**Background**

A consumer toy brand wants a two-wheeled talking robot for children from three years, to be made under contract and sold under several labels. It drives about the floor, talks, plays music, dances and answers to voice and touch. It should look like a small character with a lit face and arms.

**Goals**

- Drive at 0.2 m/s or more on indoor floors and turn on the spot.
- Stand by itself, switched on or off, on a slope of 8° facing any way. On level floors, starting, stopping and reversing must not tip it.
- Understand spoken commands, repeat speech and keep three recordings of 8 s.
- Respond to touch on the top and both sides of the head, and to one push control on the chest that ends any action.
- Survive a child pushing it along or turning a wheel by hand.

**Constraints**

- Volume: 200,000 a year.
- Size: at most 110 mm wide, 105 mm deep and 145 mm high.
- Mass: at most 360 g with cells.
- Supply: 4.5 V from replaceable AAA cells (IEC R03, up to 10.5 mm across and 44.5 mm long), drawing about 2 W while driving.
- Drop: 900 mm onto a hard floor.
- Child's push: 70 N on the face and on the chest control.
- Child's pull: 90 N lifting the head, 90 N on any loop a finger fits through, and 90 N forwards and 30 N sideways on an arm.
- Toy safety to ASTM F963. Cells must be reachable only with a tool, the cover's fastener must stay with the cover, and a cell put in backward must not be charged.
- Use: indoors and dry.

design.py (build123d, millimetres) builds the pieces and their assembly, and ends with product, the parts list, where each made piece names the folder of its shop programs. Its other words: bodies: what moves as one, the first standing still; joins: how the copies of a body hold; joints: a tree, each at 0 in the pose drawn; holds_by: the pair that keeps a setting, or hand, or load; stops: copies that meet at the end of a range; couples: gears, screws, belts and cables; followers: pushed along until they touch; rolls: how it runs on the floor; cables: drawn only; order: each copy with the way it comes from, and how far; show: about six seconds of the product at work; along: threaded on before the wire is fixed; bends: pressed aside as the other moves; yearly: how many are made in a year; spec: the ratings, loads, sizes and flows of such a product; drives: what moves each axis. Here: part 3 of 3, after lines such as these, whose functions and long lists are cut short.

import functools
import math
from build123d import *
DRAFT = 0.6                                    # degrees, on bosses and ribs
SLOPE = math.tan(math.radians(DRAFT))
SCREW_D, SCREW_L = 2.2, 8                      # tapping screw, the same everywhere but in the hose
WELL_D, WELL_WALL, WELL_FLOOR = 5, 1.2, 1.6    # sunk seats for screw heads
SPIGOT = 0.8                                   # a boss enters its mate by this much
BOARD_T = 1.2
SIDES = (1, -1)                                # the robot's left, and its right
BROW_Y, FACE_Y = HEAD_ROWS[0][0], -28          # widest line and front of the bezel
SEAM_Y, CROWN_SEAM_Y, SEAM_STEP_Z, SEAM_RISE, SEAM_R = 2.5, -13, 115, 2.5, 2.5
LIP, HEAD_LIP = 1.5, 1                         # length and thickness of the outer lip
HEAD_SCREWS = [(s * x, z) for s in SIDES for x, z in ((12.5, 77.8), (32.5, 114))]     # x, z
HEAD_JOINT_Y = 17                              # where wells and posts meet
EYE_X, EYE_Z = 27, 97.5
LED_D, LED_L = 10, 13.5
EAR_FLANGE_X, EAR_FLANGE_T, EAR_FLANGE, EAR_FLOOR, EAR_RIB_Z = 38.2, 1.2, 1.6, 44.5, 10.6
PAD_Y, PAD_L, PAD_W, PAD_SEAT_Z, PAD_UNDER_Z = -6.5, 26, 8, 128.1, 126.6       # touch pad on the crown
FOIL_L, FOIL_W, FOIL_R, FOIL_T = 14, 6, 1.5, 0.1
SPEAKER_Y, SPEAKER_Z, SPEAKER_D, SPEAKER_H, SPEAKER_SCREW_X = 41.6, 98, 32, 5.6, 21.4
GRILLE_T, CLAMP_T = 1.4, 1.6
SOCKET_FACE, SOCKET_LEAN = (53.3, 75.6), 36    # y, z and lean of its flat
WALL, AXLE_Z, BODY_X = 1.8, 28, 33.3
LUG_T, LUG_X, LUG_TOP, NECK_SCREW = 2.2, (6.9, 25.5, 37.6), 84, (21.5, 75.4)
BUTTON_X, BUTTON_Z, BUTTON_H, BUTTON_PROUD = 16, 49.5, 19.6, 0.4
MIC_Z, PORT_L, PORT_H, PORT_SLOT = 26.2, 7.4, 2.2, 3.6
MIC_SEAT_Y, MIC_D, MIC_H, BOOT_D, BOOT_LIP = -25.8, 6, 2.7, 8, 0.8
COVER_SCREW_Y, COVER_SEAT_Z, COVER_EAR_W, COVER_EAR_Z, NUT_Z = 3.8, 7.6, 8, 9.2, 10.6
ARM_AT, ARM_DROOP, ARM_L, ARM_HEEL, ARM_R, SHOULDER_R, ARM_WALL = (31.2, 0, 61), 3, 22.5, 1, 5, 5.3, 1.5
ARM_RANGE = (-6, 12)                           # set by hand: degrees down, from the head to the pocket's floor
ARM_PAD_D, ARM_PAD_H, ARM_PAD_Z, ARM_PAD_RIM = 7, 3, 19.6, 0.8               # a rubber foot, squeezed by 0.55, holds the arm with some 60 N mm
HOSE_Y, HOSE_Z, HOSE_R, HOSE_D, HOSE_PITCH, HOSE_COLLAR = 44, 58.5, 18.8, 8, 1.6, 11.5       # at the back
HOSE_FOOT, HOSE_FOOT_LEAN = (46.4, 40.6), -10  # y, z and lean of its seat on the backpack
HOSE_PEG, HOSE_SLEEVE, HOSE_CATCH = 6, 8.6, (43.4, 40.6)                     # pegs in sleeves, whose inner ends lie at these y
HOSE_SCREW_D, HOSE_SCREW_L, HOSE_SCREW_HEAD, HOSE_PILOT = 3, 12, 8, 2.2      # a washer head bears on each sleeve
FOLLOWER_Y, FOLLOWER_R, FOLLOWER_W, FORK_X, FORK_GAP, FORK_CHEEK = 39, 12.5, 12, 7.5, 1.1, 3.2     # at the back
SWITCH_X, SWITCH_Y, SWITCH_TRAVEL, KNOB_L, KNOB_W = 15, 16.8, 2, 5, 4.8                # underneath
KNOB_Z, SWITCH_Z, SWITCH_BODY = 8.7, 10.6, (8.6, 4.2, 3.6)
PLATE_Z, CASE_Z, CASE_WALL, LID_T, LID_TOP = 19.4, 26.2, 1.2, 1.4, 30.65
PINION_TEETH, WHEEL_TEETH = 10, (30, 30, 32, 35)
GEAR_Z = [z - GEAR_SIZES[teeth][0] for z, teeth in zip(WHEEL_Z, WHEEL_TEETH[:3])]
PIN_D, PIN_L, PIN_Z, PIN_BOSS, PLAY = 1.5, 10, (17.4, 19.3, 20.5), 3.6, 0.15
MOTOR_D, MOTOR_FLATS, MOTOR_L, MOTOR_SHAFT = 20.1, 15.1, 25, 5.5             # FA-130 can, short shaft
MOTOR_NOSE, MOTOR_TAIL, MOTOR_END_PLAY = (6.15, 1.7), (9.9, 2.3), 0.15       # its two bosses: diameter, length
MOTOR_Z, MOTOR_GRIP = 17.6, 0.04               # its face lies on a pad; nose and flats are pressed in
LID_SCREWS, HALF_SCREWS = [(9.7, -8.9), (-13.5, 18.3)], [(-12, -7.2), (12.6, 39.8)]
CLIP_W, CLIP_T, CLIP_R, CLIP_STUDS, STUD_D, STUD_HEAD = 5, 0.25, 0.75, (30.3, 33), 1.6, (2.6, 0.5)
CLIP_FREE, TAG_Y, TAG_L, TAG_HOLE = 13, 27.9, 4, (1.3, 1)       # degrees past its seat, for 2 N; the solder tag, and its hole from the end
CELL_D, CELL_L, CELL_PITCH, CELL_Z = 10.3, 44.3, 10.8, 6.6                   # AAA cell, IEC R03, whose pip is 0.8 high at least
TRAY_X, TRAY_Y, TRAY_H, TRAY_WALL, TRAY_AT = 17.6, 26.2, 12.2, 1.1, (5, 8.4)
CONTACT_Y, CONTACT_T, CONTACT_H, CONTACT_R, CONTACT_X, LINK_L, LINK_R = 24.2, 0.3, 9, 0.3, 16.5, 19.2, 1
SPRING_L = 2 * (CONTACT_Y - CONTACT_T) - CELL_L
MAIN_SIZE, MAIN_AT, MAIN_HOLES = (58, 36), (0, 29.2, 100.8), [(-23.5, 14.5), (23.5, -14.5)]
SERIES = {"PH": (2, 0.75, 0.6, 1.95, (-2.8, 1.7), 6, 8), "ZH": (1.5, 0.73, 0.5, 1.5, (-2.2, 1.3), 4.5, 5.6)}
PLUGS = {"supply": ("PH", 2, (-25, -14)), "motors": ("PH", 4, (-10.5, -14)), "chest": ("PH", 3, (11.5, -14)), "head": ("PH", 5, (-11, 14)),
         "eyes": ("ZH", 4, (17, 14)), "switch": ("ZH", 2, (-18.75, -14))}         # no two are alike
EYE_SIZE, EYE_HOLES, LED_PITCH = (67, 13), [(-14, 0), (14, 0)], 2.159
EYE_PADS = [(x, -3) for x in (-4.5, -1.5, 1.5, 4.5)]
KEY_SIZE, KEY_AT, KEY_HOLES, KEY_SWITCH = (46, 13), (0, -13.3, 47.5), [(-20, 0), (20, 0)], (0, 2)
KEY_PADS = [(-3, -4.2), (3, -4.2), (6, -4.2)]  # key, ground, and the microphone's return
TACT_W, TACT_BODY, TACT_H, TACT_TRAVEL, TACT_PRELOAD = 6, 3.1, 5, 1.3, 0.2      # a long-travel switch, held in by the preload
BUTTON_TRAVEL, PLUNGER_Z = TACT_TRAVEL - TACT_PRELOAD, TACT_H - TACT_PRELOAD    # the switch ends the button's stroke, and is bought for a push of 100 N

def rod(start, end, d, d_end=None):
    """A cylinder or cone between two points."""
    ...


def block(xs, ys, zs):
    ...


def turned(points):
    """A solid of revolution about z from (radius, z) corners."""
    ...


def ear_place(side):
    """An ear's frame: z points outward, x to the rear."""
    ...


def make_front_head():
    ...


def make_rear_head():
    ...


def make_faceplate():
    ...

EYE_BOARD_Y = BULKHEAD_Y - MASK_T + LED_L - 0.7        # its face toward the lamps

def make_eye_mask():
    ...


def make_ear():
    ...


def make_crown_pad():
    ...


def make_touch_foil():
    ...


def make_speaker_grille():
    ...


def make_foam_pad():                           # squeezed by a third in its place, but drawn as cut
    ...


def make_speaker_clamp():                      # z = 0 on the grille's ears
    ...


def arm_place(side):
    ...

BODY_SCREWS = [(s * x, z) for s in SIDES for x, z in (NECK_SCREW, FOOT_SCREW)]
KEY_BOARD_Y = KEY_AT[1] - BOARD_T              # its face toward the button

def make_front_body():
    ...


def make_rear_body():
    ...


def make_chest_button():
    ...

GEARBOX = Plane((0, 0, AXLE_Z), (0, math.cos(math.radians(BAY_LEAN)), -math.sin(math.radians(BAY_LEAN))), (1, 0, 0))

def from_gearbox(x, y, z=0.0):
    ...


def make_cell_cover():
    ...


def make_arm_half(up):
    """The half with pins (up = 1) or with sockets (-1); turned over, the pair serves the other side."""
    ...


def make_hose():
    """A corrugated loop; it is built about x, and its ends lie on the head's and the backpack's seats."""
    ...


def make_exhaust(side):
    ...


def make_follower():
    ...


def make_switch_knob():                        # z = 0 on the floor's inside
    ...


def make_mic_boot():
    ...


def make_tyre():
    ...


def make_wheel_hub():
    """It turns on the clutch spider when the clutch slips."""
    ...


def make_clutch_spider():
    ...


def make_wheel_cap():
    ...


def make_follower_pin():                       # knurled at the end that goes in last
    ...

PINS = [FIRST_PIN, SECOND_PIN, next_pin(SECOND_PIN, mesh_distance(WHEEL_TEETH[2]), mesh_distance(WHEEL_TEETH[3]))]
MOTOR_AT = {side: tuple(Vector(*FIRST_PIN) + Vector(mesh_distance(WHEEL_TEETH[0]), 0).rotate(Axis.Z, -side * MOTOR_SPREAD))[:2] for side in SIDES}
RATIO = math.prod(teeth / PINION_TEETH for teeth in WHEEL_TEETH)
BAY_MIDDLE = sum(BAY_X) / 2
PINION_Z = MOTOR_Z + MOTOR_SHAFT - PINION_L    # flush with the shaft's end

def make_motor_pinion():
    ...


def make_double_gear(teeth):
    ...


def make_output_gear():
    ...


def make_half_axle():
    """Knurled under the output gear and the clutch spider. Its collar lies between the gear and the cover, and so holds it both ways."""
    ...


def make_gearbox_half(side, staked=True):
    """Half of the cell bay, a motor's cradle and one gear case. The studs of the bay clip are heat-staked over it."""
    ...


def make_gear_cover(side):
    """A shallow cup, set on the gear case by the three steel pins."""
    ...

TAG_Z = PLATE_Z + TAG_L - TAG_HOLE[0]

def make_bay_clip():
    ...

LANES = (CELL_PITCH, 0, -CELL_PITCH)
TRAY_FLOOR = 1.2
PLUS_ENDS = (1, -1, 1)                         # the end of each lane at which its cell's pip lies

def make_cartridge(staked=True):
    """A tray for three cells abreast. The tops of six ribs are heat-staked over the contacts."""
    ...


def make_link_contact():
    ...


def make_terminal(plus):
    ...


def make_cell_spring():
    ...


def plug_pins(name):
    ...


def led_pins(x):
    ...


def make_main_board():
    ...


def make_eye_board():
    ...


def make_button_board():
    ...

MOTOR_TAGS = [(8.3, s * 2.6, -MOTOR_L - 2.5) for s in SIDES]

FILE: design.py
def make_motor_can():
    with BuildPart() as can:
        with BuildSketch():
            Circle(MOTOR_D / 2)
            Rectangle(MOTOR_D, MOTOR_FLATS, mode=Mode.INTERSECT)
        extrude(amount=-MOTOR_L)
        add([rod((0, 0, 0), (0, 0, MOTOR_NOSE[1]), MOTOR_NOSE[0]), rod((0, 0, -MOTOR_L), (0, 0, -MOTOR_L - MOTOR_TAIL[1]), MOTOR_TAIL[0])])
        add([block((x - 0.15, x + 0.15), (y - 0.8, y + 0.8), (z, -MOTOR_L)) for x, y, z in MOTOR_TAGS])
        add(rod((0, 0, -MOTOR_L), (0, 0, 2), 2.06), mode=Mode.SUBTRACT)
    return can.part


def make_motor_shaft():
    return turned([(0, 0.1 - MOTOR_L), (1, 0.1 - MOTOR_L), (1, MOTOR_SHAFT - 0.3), (0.7, MOTOR_SHAFT), (0, MOTOR_SHAFT)])


def make_motor_capacitor():
    x, y, z = MOTOR_TAGS[0]
    with BuildPart() as capacitor:
        add(rod((x - 0.8, 0, z - 3.6), (x + 1.2, 0, z - 3.6), 4.4))
        for s in SIDES:
            add(rod((x + 0.4, s * y, z + 1.5), (x + 0.4, s * 1.2, z - 3), 0.5))
    return capacitor.part


def make_screw():
    r = SCREW_D / 2
    with BuildPart() as screw:
        add(turned([(0, -SCREW_L), (0.2, -SCREW_L), (r, 1.76 - SCREW_L), (r, 0), (2.1, 0), (2.1, 1.06), (1.4, 1.83), (0, 1.83)]))
        add([block((-1.1, 1.1), (-0.25, 0.25), (0.9, 2)).rotate(Axis.Z, a) for a in (0, 90)], mode=Mode.SUBTRACT)
    return screw.part


def make_hose_screw():
    r, rim = HOSE_SCREW_D / 2, HOSE_SCREW_HEAD / 2
    with BuildPart() as screw:
        add(turned([(0, -HOSE_SCREW_L), (0.3, -HOSE_SCREW_L), (r, 2.4 - HOSE_SCREW_L), (r, 0), (rim, 0), (rim, 0.7), (2.7, 0.7), (2.7, 1.5), (1.8, 2.3), (0, 2.3)]))
        add([block((-1.4, 1.4), (-0.3, 0.3), (0.9, 3)).rotate(Axis.Z, a) for a in (0, 90)], mode=Mode.SUBTRACT)
    return screw.part


def make_arm_pad():                            # squeezed in its place, but drawn as sold
    return rod((0, 0, 0), (0, 0, -ARM_PAD_H), ARM_PAD_D, 5.9)


def make_cover_screw():
    with BuildPart() as screw:
        add(turned([(0, -6), (0.75, -6), (1, -5.76), (1, 0), (2, 0), (2, 0.72), (1.2, 1.6), (0, 1.6)]))
        add([block((-1, 1), (-0.25, 0.25), (0.8, 2)).rotate(Axis.Z, a) for a in (0, 90)], mode=Mode.SUBTRACT)
    return screw.part


def make_cover_nut():
    with BuildPart() as nut:
        with BuildSketch():
            RegularPolygon(2, 6, major_radius=False)
            Circle(1, mode=Mode.SUBTRACT)
        extrude(amount=1.6)
    return nut.part


def make_retainer():
    return turned([(0.99, 0), (2.1, 0), (2.1, 0.3), (0.99, 0.3)])


def make_dowel(d, length):
    return turned([(0, 0), (0.4 * d, 0), (d / 2, 0.1 * d), (d / 2, length - 0.1 * d), (0.4 * d, length), (0, length)])


def make_cell():
    r = CELL_D / 2
    return turned([(0, 0), (r - 0.4, 0), (r, 0.5), (r, 42.6), (r - 0.4, 43.1), (1.85, 43.1), (1.85, CELL_L), (0, CELL_L)])


def make_speaker():
    r = SPEAKER_D / 2
    with BuildPart() as speaker:
        add(turned([(0, 0.6), (5, 1.4), (r - 1.5, 0.6), (r - 1.5, 0), (r, 0), (r, 2), (r - 3, 2.2), (8.5, 3.2), (8.5, SPEAKER_H), (0, SPEAKER_H)]))
        add(block((-4.5, 4.5), (9.5, 12.5), (2, 3.6)))
    return speaker.part


def make_microphone():
    return rod((0, 0, 0), (0, 0, MIC_H), MIC_D)


def make_eye_led():
    with BuildPart() as led:
        add([rod((0, 0, 0), (0, 0, 2), LED_D + 1), rod((0, 0, 2), (0, 0, LED_L - LED_D / 2), LED_D)])
        add(Pos(0, 0, LED_L - LED_D / 2) * Solid.make_sphere(LED_D / 2, angle1=0))
        add([rod((x, y, 0), (x, y, -BOARD_T - 1.2), 0.6) for x, y in led_pins(0)])
    return led.part


def make_plug(name):
    """A JST socket with its keyed plug in it."""
    series, ways, _ = PLUGS[name]
    pitch, _, pin, past, (near, far), socket_h, mated_h = SERIES[series]
    half = (ways - 1) * pitch / 2
    with BuildPart() as plug:
        add(block((-half - past, half + past), (near, far), (0, socket_h)))
        add(block((0.05 - half - past, half + past - 0.05), (near + 0.6, far - 0.5), (socket_h, mated_h)))
        add([rod((k * pitch - half, 0, 0), (k * pitch - half, 0, -3.4), pin) for k in range(ways)])
    return plug.part


def make_tact_case():
    with BuildPart() as case:
        add(block((-TACT_W / 2, TACT_W / 2), (-TACT_W / 2, TACT_W / 2), (0, TACT_BODY)))
        add([block((-4.4, 4.4), (s * 2.25 - 0.35, s * 2.25 + 0.35), (0, 0.3)) for s in SIDES])
        add(rod((0, 0, 2 - BUTTON_TRAVEL), (0, 0, TACT_BODY), 3.56), mode=Mode.SUBTRACT)
    return case.part


def make_tact_plunger():
    return rod((0, 0, 2), (0, 0, PLUNGER_Z), 3.5)


SWITCH_TAGS = [(k * 2, SWITCH_BODY[1] / 2 + 2.5, 2.6) for k in (-1, 0, 1)]


def make_switch_case():
    long, wide, high = SWITCH_BODY
    with BuildPart() as case:
        add(block((-long / 2, long / 2), (-wide / 2, wide / 2), (0, high)))
        add([block((x - 0.35, x + 0.35), (wide / 2, y), (z - 0.15, z + 0.15)) for x, y, z in SWITCH_TAGS])
        add(block((-0.75 - SWITCH_TRAVEL / 2, 0.75 + SWITCH_TRAVEL / 2), (-0.8, 0.8), (-1, 2)), mode=Mode.SUBTRACT)
    return case.part


def make_switch_lever():
    return block((-0.75, 0.75), (-0.75, 0.75), (-1.7, 1.95))


# ================================================================ places
def facing(origin, way, x=None):
    """A place whose z points that way."""
    return Plane(origin, x or ((0, 1, 0) if way[0] else (1, 0, 0)), way).location


FORWARD, REARWARD, UP = (0, -1, 0), (0, 1, 0), (0, 0, 1)
MAIN_BOARD = facing(MAIN_AT, FORWARD)
EYE_BOARD = facing((0, EYE_BOARD_Y + BOARD_T, EYE_Z), FORWARD)
KEY_BOARD = facing(KEY_AT, FORWARD)
TRAY = Plane(from_gearbox(*TRAY_AT), (1, 0, 0), -GEARBOX.x_dir).location
SWITCH = Pos(SWITCH_X, SWITCH_Y, SWITCH_Z)
SPEAKER = facing((0, SPEAKER_Y, SPEAKER_Z), FORWARD)
HOSE_SCREWS = [facing((0, y, z), FORWARD) for y, z in zip(HOSE_CATCH, (SOCKET_FACE[1], HOSE_FOOT[1]))]
CROWN_FOIL = Pos(0, PAD_Y, PAD_UNDER_Z - SLOPE * (PAD_Y - CROWN_SEAM_Y - LIP)) * Rot(180 - DRAFT, 0, 0)


def on_shaft(side, at=(0, 0), z=0.0, angle=0.0):
    """A place on a shaft of that side's gear train; z points outward."""
    return GEARBOX.location * Pos(*at, side * z) * Rot(0, 0, angle) * Rot(180 * (side < 0), 0, 0)


def wheel_place(side):
    return facing((0, 0, AXLE_Z), (side, 0, 0))


def gear_angles(side):
    """The angles at which the three double gears and the motor's pinion mesh, with the output gear at 0."""
    shafts, angles = [(0, 0), *PINS[::-1], MOTOR_AT[side]], [0]
    for (a, b), teeth in zip(zip(shafts, shafts[1:]), WHEEL_TEETH[::-1]):
        line = math.degrees(math.atan2(b[1] - a[1], b[0] - a[0]))
        angles.append(line + 180 + 180 / PINION_TEETH + (line - angles[-1]) * teeth / PINION_TEETH)
    return angles[:0:-1]


def lane(k, y):
    """A place on a cell's axis whose z points to the cell's plus end."""
    way = PLUS_ENDS[k]
    return TRAY * facing((LANES[k], way * y, CELL_Z), (0, way, 0))


LINKS = [TRAY * facing((s * CELL_PITCH / 2, CONTACT_T / 2 - s * (CONTACT_Y - CONTACT_T / 2), TRAY_FLOOR + CONTACT_H / 2), FORWARD) for s in SIDES]
SCREWS = [on_shaft(1, at, SPIGOT + WELL_FLOOR) for at in HALF_SCREWS]                                        # 1, 2: gearbox halves
SCREWS += [on_shaft(s, at, CASE_Z + LID_T) for s in SIDES for at in LID_SCREWS]                              # 3 to 6: gear covers
SCREWS += [KEY_BOARD * Pos(*at) * Rot(180, 0, 0) for at in KEY_HOLES]                                        # 7, 8: button board
SCREWS += [facing((x, -LUG_T, z), FORWARD) for x, z in BODY_SCREWS]                                          # 9 to 12: body
SCREWS += [SPEAKER * Pos(s * SPEAKER_SCREW_X, 0, GRILLE_T) for s in SIDES]                                   # 13, 14: speaker
SCREWS += [MAIN_BOARD * Pos(*at, BOARD_T) for at in MAIN_HOLES]                                              # 15, 16: main board
SCREWS += [EYE_BOARD * Pos(*at) * Rot(180, 0, 0) for at in EYE_HOLES]                                        # 17, 18: eye board
SCREWS += [facing((x, HEAD_JOINT_Y - WELL_FLOOR, z), FORWARD) for x, z in HEAD_SCREWS]                       # 19 to 22: head

if __name__ == "__main__":
    screw, can, shaft, capacitor, cell, led = make_screw(), make_motor_can(), make_motor_shaft(), make_motor_capacitor(), make_cell(), make_eye_led()
    gear_pin, hose_screw, arm_pad = make_dowel(PIN_D, PIN_L), make_hose_screw(), make_arm_pad()
    on_main = lambda name: MAIN_BOARD * Pos(*PLUGS[name][2], BOARD_T)
    assembly = Compound(children=[
        Location() * make_rear_body(),  # Rear body shell-1
        Location() * make_front_body(),  # Front body shell-1
        Location() * make_cell_cover(),  # Cell cover-1
        Location() * make_chest_button(),  # Chest button-1
        *[arm_place(s) * make_arm_half(1) for s in SIDES],  # Arm half with pins
        *[arm_place(s) * make_arm_half(-1) for s in SIDES],  # Arm half with sockets
        Location() * make_exhaust(1),  # Left exhaust-1
        Location() * make_exhaust(-1),  # Right exhaust-1
        Location() * make_hose(),  # Hose-1
        *[place * hose_screw for place in HOSE_SCREWS],  # Hose screw
        Location() * make_rear_head(),  # Rear head shell-1
        Location() * make_front_head(),  # Front head shell-1
        Location() * make_faceplate(),  # Faceplate-1
        Location() * make_eye_mask(),  # Eye mask-1
        *[ear_place(s) * make_ear() for s in SIDES],  # Ear
        Location() * make_crown_pad(),  # Crown pad-1
        *[place * make_touch_foil() for place in (*(ear_place(s) * Pos(0, 0, EAR_FLOOR - FOIL_T) for s in SIDES), CROWN_FOIL)],  # Touch foil
        Location() * make_speaker_grille(),  # Speaker grille-1
        SPEAKER * make_speaker(),  # Speaker-1
        SPEAKER * make_speaker_clamp(),  # Speaker clamp-1
        SPEAKER * Pos(0, 0, SPEAKER_H) * make_foam_pad(),  # Foam pad-1
        *[facing((s * ARM_PAD_Z, *ARM_AT[1:]), (-s, 0, 0)) * arm_pad for s in SIDES],  # Arm pad
        MAIN_BOARD * make_main_board(),  # Main board-1
        on_main("supply") * make_plug("supply"),  # Two-way plug-1
        on_main("chest") * make_plug("chest"),  # Three-way plug-1
        on_main("motors") * make_plug("motors"),  # Four-way plug-1
        on_main("head") * make_plug("head"),  # Five-way plug-1
        on_main("switch") * make_plug("switch"),  # Small two-way plug-1
        on_main("eyes") * make_plug("eyes"),  # Small four-way plug-1
        EYE_BOARD * make_eye_board(),  # Eye board-1
        *[EYE_BOARD * Pos(s * EYE_X, 0, BOARD_T) * led for s in SIDES],  # Eye LED
        KEY_BOARD * make_button_board(),  # Button board-1
        KEY_BOARD * Pos(*KEY_SWITCH, BOARD_T) * make_tact_case(),  # Tact switch-1
        KEY_BOARD * Pos(*KEY_SWITCH, BOARD_T) * make_tact_plunger(),  # Tact switch plunger-1
        facing((0, MIC_SEAT_Y, MIC_Z), REARWARD) * make_mic_boot(),  # Microphone boot-1
        facing((0, MIC_SEAT_Y + BOOT_LIP, MIC_Z), REARWARD) * make_microphone(),  # Microphone-1
        SWITCH * make_switch_case(),  # Power switch-1
        SWITCH * Pos(SWITCH_TRAVEL / 2, 0, 0) * make_switch_lever(),  # Power switch lever-1
        Pos(SWITCH_X + SWITCH_TRAVEL / 2, SWITCH_Y, KNOB_Z) * make_switch_knob(),  # Switch knob-1
        GEARBOX.location * make_gearbox_half(1),  # Left gearbox half-1
        GEARBOX.location * make_gearbox_half(-1),  # Right gearbox half-1
        GEARBOX.location * make_gear_cover(1),  # Left gear cover-1
        GEARBOX.location * make_gear_cover(-1),  # Right gear cover-1
        *[on_shaft(s, MOTOR_AT[s], MOTOR_Z) * can for s in SIDES],  # Motor
        *[on_shaft(s, MOTOR_AT[s], MOTOR_Z) * shaft for s in SIDES],  # Motor shaft
        *[on_shaft(s, MOTOR_AT[s], MOTOR_Z) * capacitor for s in SIDES],  # Motor capacitor
        *[on_shaft(s, MOTOR_AT[s], PINION_Z, gear_angles(s)[0]) * make_motor_pinion() for s in SIDES],  # Motor pinion
        *[on_shaft(s, PINS[k], GEAR_Z[k], gear_angles(s)[k + 1]) * make_double_gear(WHEEL_TEETH[0]) for s in SIDES for k in (0, 1)],  # Double gear 30
        *[on_shaft(s, PINS[2], GEAR_Z[2], gear_angles(s)[3]) * make_double_gear(WHEEL_TEETH[2]) for s in SIDES],  # Double gear 32
        *[on_shaft(s) * make_output_gear() for s in SIDES],  # Output gear
        *[on_shaft(s, at, z) * gear_pin for s in SIDES for at, z in zip(PINS, PIN_Z)],  # Gear pin
        *[wheel_place(s) * make_half_axle() for s in SIDES],  # Half axle
        *[wheel_place(s) * Rot(0, 0, 90) * make_clutch_spider() for s in SIDES],  # Clutch spider
        *[wheel_place(s) * Rot(0, 0, 90) * make_wheel_hub() for s in SIDES],  # Wheel hub
        *[wheel_place(s) * Rot(0, 0, 90) * make_tyre() for s in SIDES],  # Tyre
        *[wheel_place(s) * make_wheel_cap() for s in SIDES],  # Wheel cap
        facing((0, FOLLOWER_Y, FOLLOWER_R), (1, 0, 0)) * make_follower(),  # Follower wheel-1
        facing((0, FOLLOWER_Y, FOLLOWER_R), (1, 0, 0)) * make_follower_pin(),  # Follower pin-1
        *[GEARBOX.location * Pos(BAY_MIDDLE, 0) * Rot(0, -90 * s, 0) * make_bay_clip() for s in SIDES],  # Bay clip
        TRAY * make_cartridge(),  # Cell cartridge-1
        *[place * make_link_contact() for place in LINKS],  # Link contact
        TRAY * Pos(0, 0, TRAY_FLOOR) * make_terminal(True),  # Plus terminal-1
        TRAY * Pos(0, 0, TRAY_FLOOR) * make_terminal(False),  # Minus terminal-1
        *[lane(k, CONTACT_T - CONTACT_Y) * make_cell_spring() for k in range(3)],  # Cell spring
        *[lane(k, CONTACT_T - CONTACT_Y + SPRING_L) * cell for k in range(3)],  # Cell
        facing((0, COVER_SCREW_Y, COVER_SEAT_Z), (0, 0, -1)) * make_cover_screw(),  # Cover screw-1
        Pos(0, COVER_SCREW_Y, COVER_EAR_Z - 0.45) * make_retainer(),  # Screw retainer-1
        Pos(0, COVER_SCREW_Y, NUT_Z) * make_cover_nut(),  # Cover nut-1
        *[place * screw for place in SCREWS],  # Screw
    ])

# ================================================================ product
GREEN, BLACK = "#a6e010 plastic", "#17171a plastic"
LEFT_RIGHT = list(zip((1, 2), SIDES, ("left", "right")))


def made(name, material, finish, **more):
    return name, {"folder": name.lower().replace(" ", "_"), "material": material, "finish": finish, **more}


def bought(name, what, finish, grams, **more):
    return name, {"bought": what, "finish": finish, "grams": grams, **more}


def put(names, way=None, travel=None, **more):
    names = [names] if isinstance(names, str) else names
    return {"put": names, **({"from": list(way), "travel": travel} if way else {}), **more}


def group(name, *steps):
    return {"group": name, "steps": list(steps)}


def screws(first, last):
    return [f"Screw-{k}" for k in range(first, last + 1)]


def hinge(name, at, axis=(1, 0, 0)):
    return {"name": name, "type": "hinge", "on": "frame", "moves": name, "at": list(at), "axis": list(axis)}


def train(n, name):
    """One side's shafts from the wheel back to the motor: joint, and the gear on it."""
    return [(f"{name} wheel", f"Output gear-{n}"), (f"{name} third gear", f"Double gear 32-{n}"), (f"{name} second gear", f"Double gear 30-{2 * n}"),
            (f"{name} first gear", f"Double gear 30-{2 * n - 1}"), (f"{name} motor", f"Motor pinion-{n}")]


def gear_steps(n, side):
    out = (side, 0, 0)
    return [put([f"Gear pin-{3 * n - k}" for k in range(3)], out, 12),
            put(f"Double gear 30-{2 * n - 1}", out, 12), put(f"Double gear 30-{2 * n}", out, 12), put(f"Double gear 32-{n}", out, 12),
            group(f"axle {n}", put(f"Half axle-{n}"), put(f"Output gear-{n}", (-side, 0, 0), 12)), put(f"@axle {n}", out, 14),
            put(f"{'Left' if side > 0 else 'Right'} gear cover-1", out, 20), put(screws(2 * n + 1, 2 * n + 2), out, 10), put(f"Bay clip-{n}", out, 14), put(f"Arm pad-{n}", out, 14)]


def wheel_steps(n, side):
    """The spider is pressed home on the axle, whose inner end stands on an anvil bar in the empty bay."""
    out = (side, 0, 0)
    return [group(f"wheel {n}", put(f"Wheel hub-{n}"), put(f"Clutch spider-{n}", out, 12)), put(f"@wheel {n}", out, 12), put(f"Tyre-{n}", out, 12), put(f"Wheel cap-{n}", out, 12)]


MOTOR = "130-size brushed DC motor 4.5 V 8000 rpm, short knurled shaft"
TACT, SLIDE = "long-travel tact switch 6 x 6 x 5, 1.3 mm travel with overtravel, 2.5 N, 12 V 50 mA", "slide switch SK12, 2 mm travel, 30 V 0.3 A"
SOCKETS = {"supply": "Two-way plug", "chest": "Three-way plug", "motors": "Four-way plug", "head": "Five-way plug", "switch": "Small two-way plug", "eyes": "Small four-way plug"}
DOWN_BAY, TRAY_UP, ALONG_ARM = -GEARBOX.y_dir, -GEARBOX.x_dir, Vector(REARWARD).rotate(Axis.X, ARM_DROOP)

# ---------------------------------------------------------------- harness of 28 AWG wire
# Each plug's leads are soldered to their parts on the bench, before these are staked or glued in; on the line they are only plugged.
WIRE_D = 0.9


def on(place, *point):
    return (place * Pos(*point)).position


def wire(colour, start, leave, *via, plug=None, end=None, enter=None):
    """A lead from a terminal, by the points given, to another or to a way (name, number) of a plug on the main board."""
    if plug:
        x, y = plug_pins(plug[0])[plug[1]]
        end, enter = on(MAIN_BOARD, x, y - 0.5, BOARD_T + SERIES[PLUGS[plug[0]][0]][-1]), REARWARD
        via = (*via, end + Vector(0, -2, 0))
    points = [Vector(p) for p in (start, *via, end)]
    ways = [Vector(leave), *((b - a).normalized() + (c - b).normalized() for a, b, c in zip(points, points[1:], points[2:])), Vector(enter)]
    ways[-2] = Vector(enter) if plug else ways[-2]
    return {"d": WIRE_D, "finish": f"{colour} plastic", "through": [["frame", list(p), list(w.normalized())] for p, w in zip(points, ways)]}


def plug_x(name, k):
    return plug_pins(name)[k][0]


def supply_lead(side, colour, *rise):
    """From a bay clip's tag, over the gearbox and through the neck."""
    tag, way = from_gearbox(BAY_MIDDLE, TAG_Y + CLIP_T, side * TAG_Z), int(side > 0)
    over = [(side * x, y, z) for x, y, z in ((21.6, 11.8, 60), (20.8, 16, 64.6), (17.5, 20.5, 67), (11.5, 20, 67.4), (5.9, 16.6, 68.6), (4, 14.4, 73))]
    return wire(colour, tag, GEARBOX.y_dir, *over, *rise, (plug_x("supply", way) + 0.9, 14.5, 86), plug=("supply", way))


def switch_lead(k, colour):
    rise = [(17, 23.4, 13.7), (16.6, 27, 17), (16.2, 31.4, 25), (14, 35.5, 35), (12.5, 37.6, 45), (8.5, 36.6, 56), (4.8, 31.5, 63.5), (3, 23.5, 66.9), (2.4, 14.5, 68.3), (2, 6.5, 73)]
    rise = [(x - 1.3 * (1 - k), y, z) for x, y, z in rise] + [(1.2 * k - 2, 4.6, 82.5 + 0.6 * k), (-8, 6, 88.5 + 1.2 * k), (-15, 11, 88.5 + 1.2 * k)]
    return wire(colour, on(SWITCH, *SWITCH_TAGS[k + 1]), REARWARD, *rise, (plug_x("switch", k) + 0.5, 16.5, 86.8), plug=("switch", k))


def motor_lead(side, k, colour):
    """From a motor's tag, up the back of the gearbox and through the neck."""
    x, y, z = MOTOR_TAGS[k]
    tag, way = on(on_shaft(side, MOTOR_AT[side], MOTOR_Z), x + 0.15, y, z + 1.3), k + 2 * (side < 0)
    lane_x, top_x = -4.6 + 1.4 * way, plug_x("motors", way)
    rise = [tag + Vector(0.8 + 0.6 * k, 3.5, 2.2), (lane_x - 2.6, 36.6, 38), (lane_x - 2.6, 37.6, 47), (lane_x - 1, 36.6, 55)] if side > 0 else [tag + Vector(-0.2, 3.4 - 1.2 * k, 3.2), (lane_x + 3.2, 37.1, 54)]
    return wire(colour, tag, (0, 1, 0.5), *rise, (lane_x, 32, 62.5), (lane_x, 23, 66.6), (lane_x, 12.5, 68.8), (lane_x, 8, 75), (lane_x - 1.5, 8.5, 82.5), (top_x + 1.5, 13.5, 86.3), plug=("motors", way))


def chest_lead(way, colour, start, *rise):
    lane_x = 1.4 * way - 0.4
    return wire(colour, start, (0, 1, 0.8), *rise, (lane_x, -5.5, 64), (lane_x, -2.5, 72), (lane_x, 1.5, 81), (lane_x + 3.5, 7, 86), (plug_x("chest", way) - 1.5, 13.5, 86.3), plug=("chest", way))


def speaker_lead(k, colour):
    x = plug_x("head", k)
    return wire(colour, on(SPEAKER, 6 * k - 3, 11, 3.6), FORWARD, (5 * k - 4.5, 33.6, 112), (x + 4, 31.6, 118.3), (x + 1, 27, 121.4), (x, 18, 123), (x, 13.65, 118.65), plug=("head", k))


def eye_lead(k, colour):
    """With a loop of slack, so that the eye mask comes out far enough to reach the plug."""
    y, x = 1.4 * k - 4, plug_x("eyes", k)
    loop = [(EYE_PADS[k][0] - 3.5, y - 0.8, 94.5), (-20, y, 94.5), (-26, y, 100), (-20, y, 105.5), (-2, y + 2, 103)]
    return wire(colour, on(EYE_BOARD, *EYE_PADS[k], 0), REARWARD, *loop, (x - 4.5, y + 8, 105.5 - 1.2 * k), (x - 0.5, 12.5, 112.2), plug=("eyes", k))


FOIL_TAGS = [on(ear_place(s), 0, 0, EAR_FLOOR - FOIL_T) for s in SIDES]
MIC_TAGS = [(1.2 * s, MIC_SEAT_Y + BOOT_LIP + MIC_H, MIC_Z) for s in SIDES]
# Supply: three AAA cells, 4.5 V, 1.5 A at most, with both motors stalled. Both bay clips > supply plug > reverse-polarity FET > switching FET > 1.1 A resettable fuse.
#   The slide switch is the stop: by the switch plug it pulls the FETs' gates, 0.4 mA, and so cuts everything.
# 4.5 V rail: two DRV8837 bridges of 1.8 A > motors plug > each motor, 0.2 A running, 0.6 A stalled; PAM8302 > head plug > speaker, 0.25 A;
#   three transistors > eyes plug > both RGB lamps, 60 mA. A 5.6 V zener takes what the motors give when the toy is pushed; the clutches hold that to 0.6 A.
# 3.3 V rail, TLV733, 40 mA: controller and speech flash, which run down to 1.8 V, while spent cells sag to 2.1 V at a stall;
#   chest plug > microphone and tact switch; head plug > three touch foils.
CABLES = [
    supply_lead(1, "red", (2.6, 13.6, 78), (-2, 15.5, 80.8), (-10, 14.5, 82.4), (-18, 12.5, 83.8)),
    supply_lead(-1, "black", (-5, 13.2, 78), (-9.5, 12.4, 82.2), (-19, 11.2, 83.4)),
    *(switch_lead(k, "brown") for k in range(2)),
    *(motor_lead(side, k, colour) for side, colours in ((1, ("orange", "blue")), (-1, ("yellow", "grey"))) for k, colour in enumerate(colours)),
    chest_lead(0, "red", MIC_TAGS[1], (-2.4, -20.3, 30), (-5.5, -20.4, 36), (-8.5, -18, 44), (-8.5, -16.4, 53), (-5.5, -11.5, 59.5)),
    wire("black", MIC_TAGS[0], (0, 1, 0.8), (2.4, -20.3, 30), (4.6, -20.2, 36), (5.8, -18, 42), end=on(KEY_BOARD, *KEY_PADS[2], BOARD_T), enter=REARWARD),
    *(chest_lead(k + 1, colour, on(KEY_BOARD, x, y, 0), (0.8 * x, -10.2, 47.5), (0.5 * x, -8, 55)) for k, ((x, y), colour) in enumerate(zip(KEY_PADS, ("white", "black")))),
    *(speaker_lead(k, colour) for k, colour in enumerate(("red", "black"))),
    wire("green", FOIL_TAGS[1], (1, 0, 0), (-35, 3.5, 95), (-22, 6, 105), (-13, 11, 112.5), plug=("head", 2)),
    wire("green", on(CROWN_FOIL, 0, 0, FOIL_T), (0, 0, -1), (-1, -4.5, 122), (-5, 4, 117), (-8.5, 13, 114.6), plug=("head", 3)),
    wire("green", FOIL_TAGS[0], (-1, 0, 0), (35, 2.5, 95), (20, 1, 110), (4, 3.5, 115), (-5, 11, 114.4), plug=("head", 4)),
    *(eye_lead(k, colour) for k, colour in enumerate(("white", "red", "green", "blue"))),
]

product = {
    "name": "Two-wheeled talking toy robot",
    "yearly": 200000,
    "pieces": dict([
        *(made(name, "ABS", GREEN) for name in ("Rear body shell", "Front body shell", "Rear head shell", "Front head shell", "Wheel cap", "Switch knob")),
        *(made(name, "ABS", BLACK) for name in ("Cell cover", "Arm half with pins", "Arm half with sockets", "Eye mask", "Ear", "Speaker grille", "Speaker clamp", "Wheel hub")),
        *(made(name, "ABS", "#33353b plastic") for name in ("Chest button", "Crown pad")),
        *(made(name, "ABS", BLACK, set=True) for name in ("Left gearbox half", "Right gearbox half", "Cell cartridge")),
        *(made(f"{hand} gear cover", "ABS", BLACK) for hand in ("Left", "Right")),
        *(made(name, "ABS", "chrome") for name in ("Left exhaust", "Right exhaust")),
        *(made(name, "acetal (POM)", "white plastic") for name in ("Motor pinion", "Double gear 30", "Double gear 32", "Output gear", "Clutch spider")),
        *(made(name, "FR4", "green") for name in ("Main board", "Eye board", "Button board")),
        *(made(name, "brass C260", "nickel") for name in ("Link contact", "Plus terminal", "Minus terminal")),
        made("Faceplate", "PC", "#26282e clear"),
        made("Follower wheel", "acetal (POM)", BLACK),
        made("Tyre", "TPE", "black rubber"),
        made("Hose", "TPE", "black rubber"),
        made("Microphone boot", "silicone", "black rubber"),
        made("Foam pad", "foam", "black rubber"),
        *(made(name, "cold-heading steel C10C", "nickel") for name in ("Half axle", "Follower pin")),
        made("Bay clip", "phosphor bronze", "nickel", flexible=True),
        made("Cell spring", "spring steel", "nickel"),
        made("Touch foil", "copper", "copper"),
        bought("Motor", MOTOR, "zinc steel", 16), bought("Motor shaft", MOTOR, "steel", 0.85),
        bought("Motor capacitor", "ceramic suppression capacitor 100 nF 50 V", "#c87830 plastic", 0.1),
        bought("Speaker", "speaker 32 mm, 8 ohm 0.5 W", "blackened steel", 7.5),
        bought("Microphone", "electret microphone 6 x 2.7, 2 to 10 V", BLACK, 0.2),
        bought("Eye LED", "RGB LED 10 mm diffused, common anode, 20 mA", "#4060ff plastic", 1),
        bought("Tact switch", TACT, BLACK, 0.2), bought("Tact switch plunger", TACT, BLACK, 0.05),
        bought("Power switch", SLIDE, "zinc steel", 0.4), bought("Power switch lever", SLIDE, BLACK, 0.05),
        *(bought(SOCKETS[name], f"JST {series} {ways}-way socket with keyed plug, {2 if series == 'PH' else 1} A", "white plastic", round(0.05 * SERIES[series][0] * ways, 2))
          for name, (series, ways, _) in PLUGS.items()),

        ("Hose screw", {"bought": f"washer-head screw for plastics {HOSE_SCREW_D} x {HOSE_SCREW_L}, head {HOSE_SCREW_HEAD}", "finish": "zinc steel", "material": "mild steel S235",
                        "threads": [{"male": True, "d": HOSE_SCREW_D, "pitch": -1.3, "from": [0, 0, 0], "to": [0, 0, -HOSE_SCREW_L]}]}),
        ("Arm pad", {"bought": f"FOOT {ARM_PAD_D}x{ARM_PAD_H}"}),
        bought("Screw retainer", "push-on retaining washer M2, nylon", "white plastic", 0.01, material="PA6"),
        ("Cell", {"bought": "CELL AAA"}),
        ("Gear pin", {"bought": f"ISO2338 {PIN_D}x{PIN_L}"}),
        ("Screw", {"bought": f"TAPPING {SCREW_D}x{SCREW_L}"}),
        ("Cover screw", {"bought": "ISO7045 M2x6"}),
        ("Cover nut", {"bought": "ISO4032 M2"}),
    ]),
    "bodies": {
        "frame": ["Rear body shell-1"],
        **{f"{name} wheel": [f"{piece}-{n}" for piece in ("Half axle", "Output gear", "Clutch spider", "Wheel hub", "Tyre", "Wheel cap")] for n, _, name in LEFT_RIGHT},
        **{joint: [gear] for n, _, name in LEFT_RIGHT for joint, gear in train(n, name)[1:4]},
        **{f"{name} motor": [f"Motor shaft-{n}", f"Motor pinion-{n}"] for n, _, name in LEFT_RIGHT},
        **{f"{name} arm": [f"Arm half with sockets-{n}", f"Arm half with pins-{n}"] for n, _, name in LEFT_RIGHT},
        "follower": ["Follower wheel-1"],
        "button": ["Chest button-1"],
        "plunger": ["Tact switch plunger-1"],
        "switch": ["Switch knob-1", "Power switch lever-1"],
    },
    "joins": [
        *([f"{a}-{n}", f"{b}-{n}", how] for n in (1, 2) for a, b, how in (
            ("Arm half with pins", "Arm half with sockets", "glue"), ("Touch foil", "Ear", "glue"), ("Motor capacitor", "Motor", "solder"),
            ("Motor pinion", "Motor shaft", "press"), ("Output gear", "Half axle", "press"), ("Clutch spider", "Half axle", "press"),
            ("Tyre", "Wheel hub", "press"), ("Wheel cap", "Wheel hub", "snap"))),
        # The gear pins are only pushed in; the gear covers shut them in
        *([f"Gear pin-{3 * n - k}", f"{name.title()} gearbox half-1", "press"] for n, _, name in LEFT_RIGHT for k in range(3)),
        *([f"{name.title()} gearbox half-1", f"Bay clip-{n}", "stake"] for n, _, name in LEFT_RIGHT),
        *([f"{piece}-{n}", f"{name.title()} gearbox half-1", how] for n, _, name in LEFT_RIGHT for piece, how in (("Motor", "press"), ("Arm pad", "glue"))),
        *([f"{name.title()} exhaust-1", "Rear body shell-1", "glue"] for _, _, name in LEFT_RIGHT),
        ["Follower pin-1", "Rear body shell-1", "press"], ["Foam pad-1", "Speaker clamp-1", "glue"],
        *(["Cell cartridge-1", name, "stake"] for name in ("Link contact-1", "Link contact-2", "Plus terminal-1", "Minus terminal-1")),
        *([f"Cell spring-{k + 1}", name, "solder"] for k, name in enumerate(("Link contact-1", "Link contact-2", "Minus terminal-1"))),
        *([f"{name}-1", "Main board-1", "solder"] for name in SOCKETS.values()),
        ["Eye LED-1", "Eye board-1", "solder"], ["Eye LED-2", "Eye board-1", "solder"], ["Tact switch-1", "Button board-1", "solder"],
        ["Faceplate-1", "Front head shell-1", "snap"],
        ["Crown pad-1", "Rear head shell-1", "glue"], ["Touch foil-3", "Rear head shell-1", "glue"],
        ["Microphone-1", "Microphone boot-1", "press"], ["Microphone boot-1", "Front body shell-1", "press"], ["Screw retainer-1", "Cover screw-1", "press"],
    ],
    "joints": [
        *(hinge(joint, from_gearbox(*at, side * GEAR_Z[2])) for n, side, name in LEFT_RIGHT for (joint, _), at in zip(train(n, name), [(0, 0), *PINS[::-1], MOTOR_AT[side]])),
        *({**hinge(f"{name} arm", (side * ARM_AT[0], *ARM_AT[1:])), "range": list(ARM_RANGE), "holds_by": [f"Arm pad-{n}", f"Arm half with sockets-{n}"]} for n, side, name in LEFT_RIGHT),
        hinge("follower", (0, FOLLOWER_Y, FOLLOWER_R)),
        *({"name": name, "type": "slide", "on": "frame", "moves": name, "at": [0, KEY_BOARD_Y - PLUNGER_Z, BUTTON_Z], "axis": [0, 1, 0], "range": [0, BUTTON_TRAVEL],
           "holds_by": ["Tact switch-1", "Tact switch plunger-1"]} for name in ("button", "plunger")),
        {"name": "switch", "type": "slide", "on": "frame", "moves": "switch", "at": [SWITCH_X, SWITCH_Y, SWITCH_Z], "axis": [-1, 0, 0], "range": [0, SWITCH_TRAVEL],
         "holds_by": ["Power switch-1", "Power switch lever-1"]},
    ],
    "stops": [
        {"joint": "button", "at": 0, "between": ["Chest button-1", "Front body shell-1"]},
        {"joint": "button", "at": BUTTON_TRAVEL, "between": ["Chest button-1", "Tact switch plunger-1"]},
        *({"joint": f"{name} arm", "at": at, "between": [f"Arm half with {'pins' if (at < 0) == (side > 0) else 'sockets'}-{n}", shell]}
          for n, side, name in LEFT_RIGHT for at, shell in zip(ARM_RANGE, ("Front head shell-1", "Front body shell-1"))),
        {"joint": "plunger", "at": BUTTON_TRAVEL, "between": ["Tact switch plunger-1", "Tact switch-1"]},
        *({"joint": "switch", "at": at, "between": ["Power switch lever-1", "Power switch-1"]} for at in (0, SWITCH_TRAVEL)),
    ],
    "followers": [{"joint": "plunger", "between": ["Tact switch plunger-1", "Chest button-1"], "toward": -1}],
    # The motor drives the wheel; the train is listed from the wheel back to the motor
    "couples": [{"follows": fast, "drive": slow, "ratio": -teeth / PINION_TEETH, "between": [pinion, wheel]}
                for n, _, name in LEFT_RIGHT for (slow, wheel), (fast, pinion), teeth in zip(train(n, name), train(n, name)[1:], WHEEL_TEETH[::-1])],
    # 8000 rpm through 100.8 : 1 gives 79 rpm at the wheel, or 0.23 m/s. The peak is the stalled motor's; a tyre skids at 0.023 N m.
    # The mass centre lies 10.6 mm behind the axle and 56 high: it stands on a slope of 10 degrees, and the tail would lift at 1.9 m/s2.
    # So the controller ramps the bridges, 0.4 s between rest and full speed (0.6 m/s2), through every start, stop and reversal,
    # and backs at half speed, 0.12 m/s, at which the follower climbs a 2 mm edge.
    "drives": [{"joint": f"{name} wheel", "by": [f"Motor-{n}", f"Motor shaft-{n}"], "rated": 0.02, "peak": 0.12, "speed": round(8000 * 6 / RATIO), "brake": False} for n, _, name in LEFT_RIGHT],
    "rolls": {"along": [0, -1, 0], "wheels": [["left wheel", "Tyre-1"], ["right wheel", "Tyre-2"], ["follower", "Follower wheel-1"]]},
    "bends": [["Bay clip-1", "Plus terminal-1"], ["Bay clip-2", "Minus terminal-1"]],
    "cables": CABLES,
    "order": [
        put("Rear body shell-1"),
        put("Switch knob-1", path=[[0, 0, 3], [0, -30, 0]]),
        put(["Power switch-1", "Power switch lever-1"], FORWARD, 25),
        put("Follower wheel-1", (0, 0, -1), 28),
        put("Follower pin-1", (1, 0, 0), 45),
        put(["Left exhaust-1", "Right exhaust-1"], REARWARD, 25),
        group("main board", put("Main board-1"), put([f"{name}-1" for name in SOCKETS.values()], FORWARD, 6)),
        *(group(f"ear {n}", put(f"Ear-{n}"), put(f"Touch foil-{n}", (-side, 0, 0), 8)) for n, side, _ in LEFT_RIGHT),
        group("back of head", put("Rear head shell-1"), put("Crown pad-1", UP, 5), put("Speaker grille-1", FORWARD, 70), put("Speaker-1", FORWARD, 60), put("Foam pad-1", FORWARD, 60),
              put("Speaker clamp-1", FORWARD, 60), put(screws(13, 14), FORWARD, 65), put("@main board", FORWARD, 50), put(screws(15, 16), FORWARD, 50),
              put("Touch foil-3", path=[[0, 0, -4], [0, -15, 0]]), put("@ear 1", FORWARD, 35), put("@ear 2", FORWARD, 35)),
        put("@back of head", REARWARD, 80),
        put("Hose-1", REARWARD, 20),
        put(["Hose screw-1", "Hose screw-2"], FORWARD, 70),
        *(group(f"motor {n}", put([f"Motor-{n}", f"Motor shaft-{n}"]), put(f"Motor pinion-{n}", (side, 0, 0), 6), put(f"Motor capacitor-{n}", (-side, 0, 0), 6)) for n, side, _ in LEFT_RIGHT),
        group("right half", put("Right gearbox half-1"), put("@motor 2", (1, 0, 0), 32)),
        group("gearbox", put("Left gearbox half-1"), put("@motor 1", (-1, 0, 0), 32), put("Cover nut-1", (-1, 0, 0), 8), put("@right half", (-1, 0, 0), 36),
              put(screws(1, 2), (1, 0, 0), 30), *gear_steps(1, 1), *gear_steps(2, -1)),
        put("@gearbox", FORWARD, 45),
        *(group(f"arm {n}", put(f"Arm half with sockets-{n}"), put(f"Arm half with pins-{n}", tuple((arm_place(side) * Pos(0, 0, 1)).position - arm_place(side).position), 5)) for n, side, _ in LEFT_RIGHT),
        group("button board", put("Button board-1"), put(["Tact switch-1", "Tact switch plunger-1"], FORWARD, 5)),
        group("microphone", put("Microphone boot-1"), put("Microphone-1", REARWARD, 5)),
        group("chest", put("Front body shell-1"), put("Chest button-1", REARWARD, 30), put("@microphone", REARWARD, 28), put("@button board", REARWARD, 22),
              put(screws(7, 8), REARWARD, 24), put("@arm 1", ALONG_ARM, 30), put("@arm 2", ALONG_ARM, 30)),
        put("@chest", FORWARD, 35),
        put(screws(9, 12), FORWARD, 30),
        put("Front head shell-1", FORWARD, 50),
        put(screws(19, 22), FORWARD, 55),
        group("eye board", put("Eye board-1"), put(["Eye LED-1", "Eye LED-2"], FORWARD, 5)),
        group("eyes", put("Eye mask-1"), put("@eye board", REARWARD, 16), put(screws(17, 18), REARWARD, 10)),
        put("@eyes", FORWARD, 25),
        put("Faceplate-1", FORWARD, 20),
        *(step for n, side, _ in LEFT_RIGHT for step in wheel_steps(n, side)),
        *(group(f"contact {k + 1}", put(name), put(f"Cell spring-{k + 1}", tuple(DOWN_BAY * (1 if k == 1 else -1)), 4)) for k, name in enumerate(("Link contact-1", "Link contact-2", "Minus terminal-1"))),
        group("cartridge", put("Cell cartridge-1"), put("Plus terminal-1", TRAY_UP, 14), *(put(f"@contact {k}", TRAY_UP, 14) for k in (3, 2, 1)), put(["Cell-1", "Cell-2", "Cell-3"], TRAY_UP, 14)),
        put("@cartridge", DOWN_BAY, 62),
        group("cover", put("Cell cover-1"), put("Screw retainer-1", UP, 6)),
        put("@cover", turn={"at": [0, -24.6, 14], "axis": [-1, 0, 0], "angle": 8}, path=[[0, 1.4, 0], [0, 0, -22]]),
        put("Cover screw-1", (0, 0, -1), 8),    # turned through its retainer, which keeps it in the cover from then on
    ],
    "show": [
        {"move": {"switch": SWITCH_TRAVEL}, "seconds": 0.3}, {"move": {"switch": 0}, "seconds": 0.3}, {"light": True, "seconds": 0.3},
        *({"move": {"left arm": angle, "right arm": angle}, "seconds": 0.3} for angle in (ARM_RANGE[1], 0)),      # set by hand
        {"move": {"button": BUTTON_TRAVEL}, "seconds": 0.3}, {"move": {"button": 0}, "seconds": 0.3},
        {"move": {"roll": 150}, "seconds": 1.3},
        *({"move": {"roll": mm}, "seconds": 0.5} for mm in (125, 150, 125, 150)),     # its dance
        {"move": {"roll": 0}, "seconds": 1.9},
    ],
    "spec": {"size": [100, 95, 130], "grams": 295, "volts": 4.5, "watts": 2, "use": "toy", "drop_mm": 900,
             "loads": [{"on": "Chest button-1", "newtons": 70, "way": list(REARWARD), "at": [0, -24, BUTTON_Z]},      # a child's push or pull
                       {"on": "Faceplate-1", "newtons": 70, "way": list(REARWARD), "at": [0, FACE_Y + 1.5, EYE_Z]},
                       {"on": "Rear head shell-1", "newtons": 90, "way": list(UP), "at": [0, SEAM_Y + 5, 128]},
                       {"on": "Hose-1", "newtons": 90, "way": list(REARWARD), "at": [0, HOSE_Y + HOSE_R, HOSE_Z]},
                       *({"on": "Arm half with sockets-1", "newtons": newtons, "way": list(way), "at": [ARM_AT[0], -ARM_L, ARM_AT[2] - 3]} for newtons, way in ((90, FORWARD), (30, (1, 0, 0))))]},
}
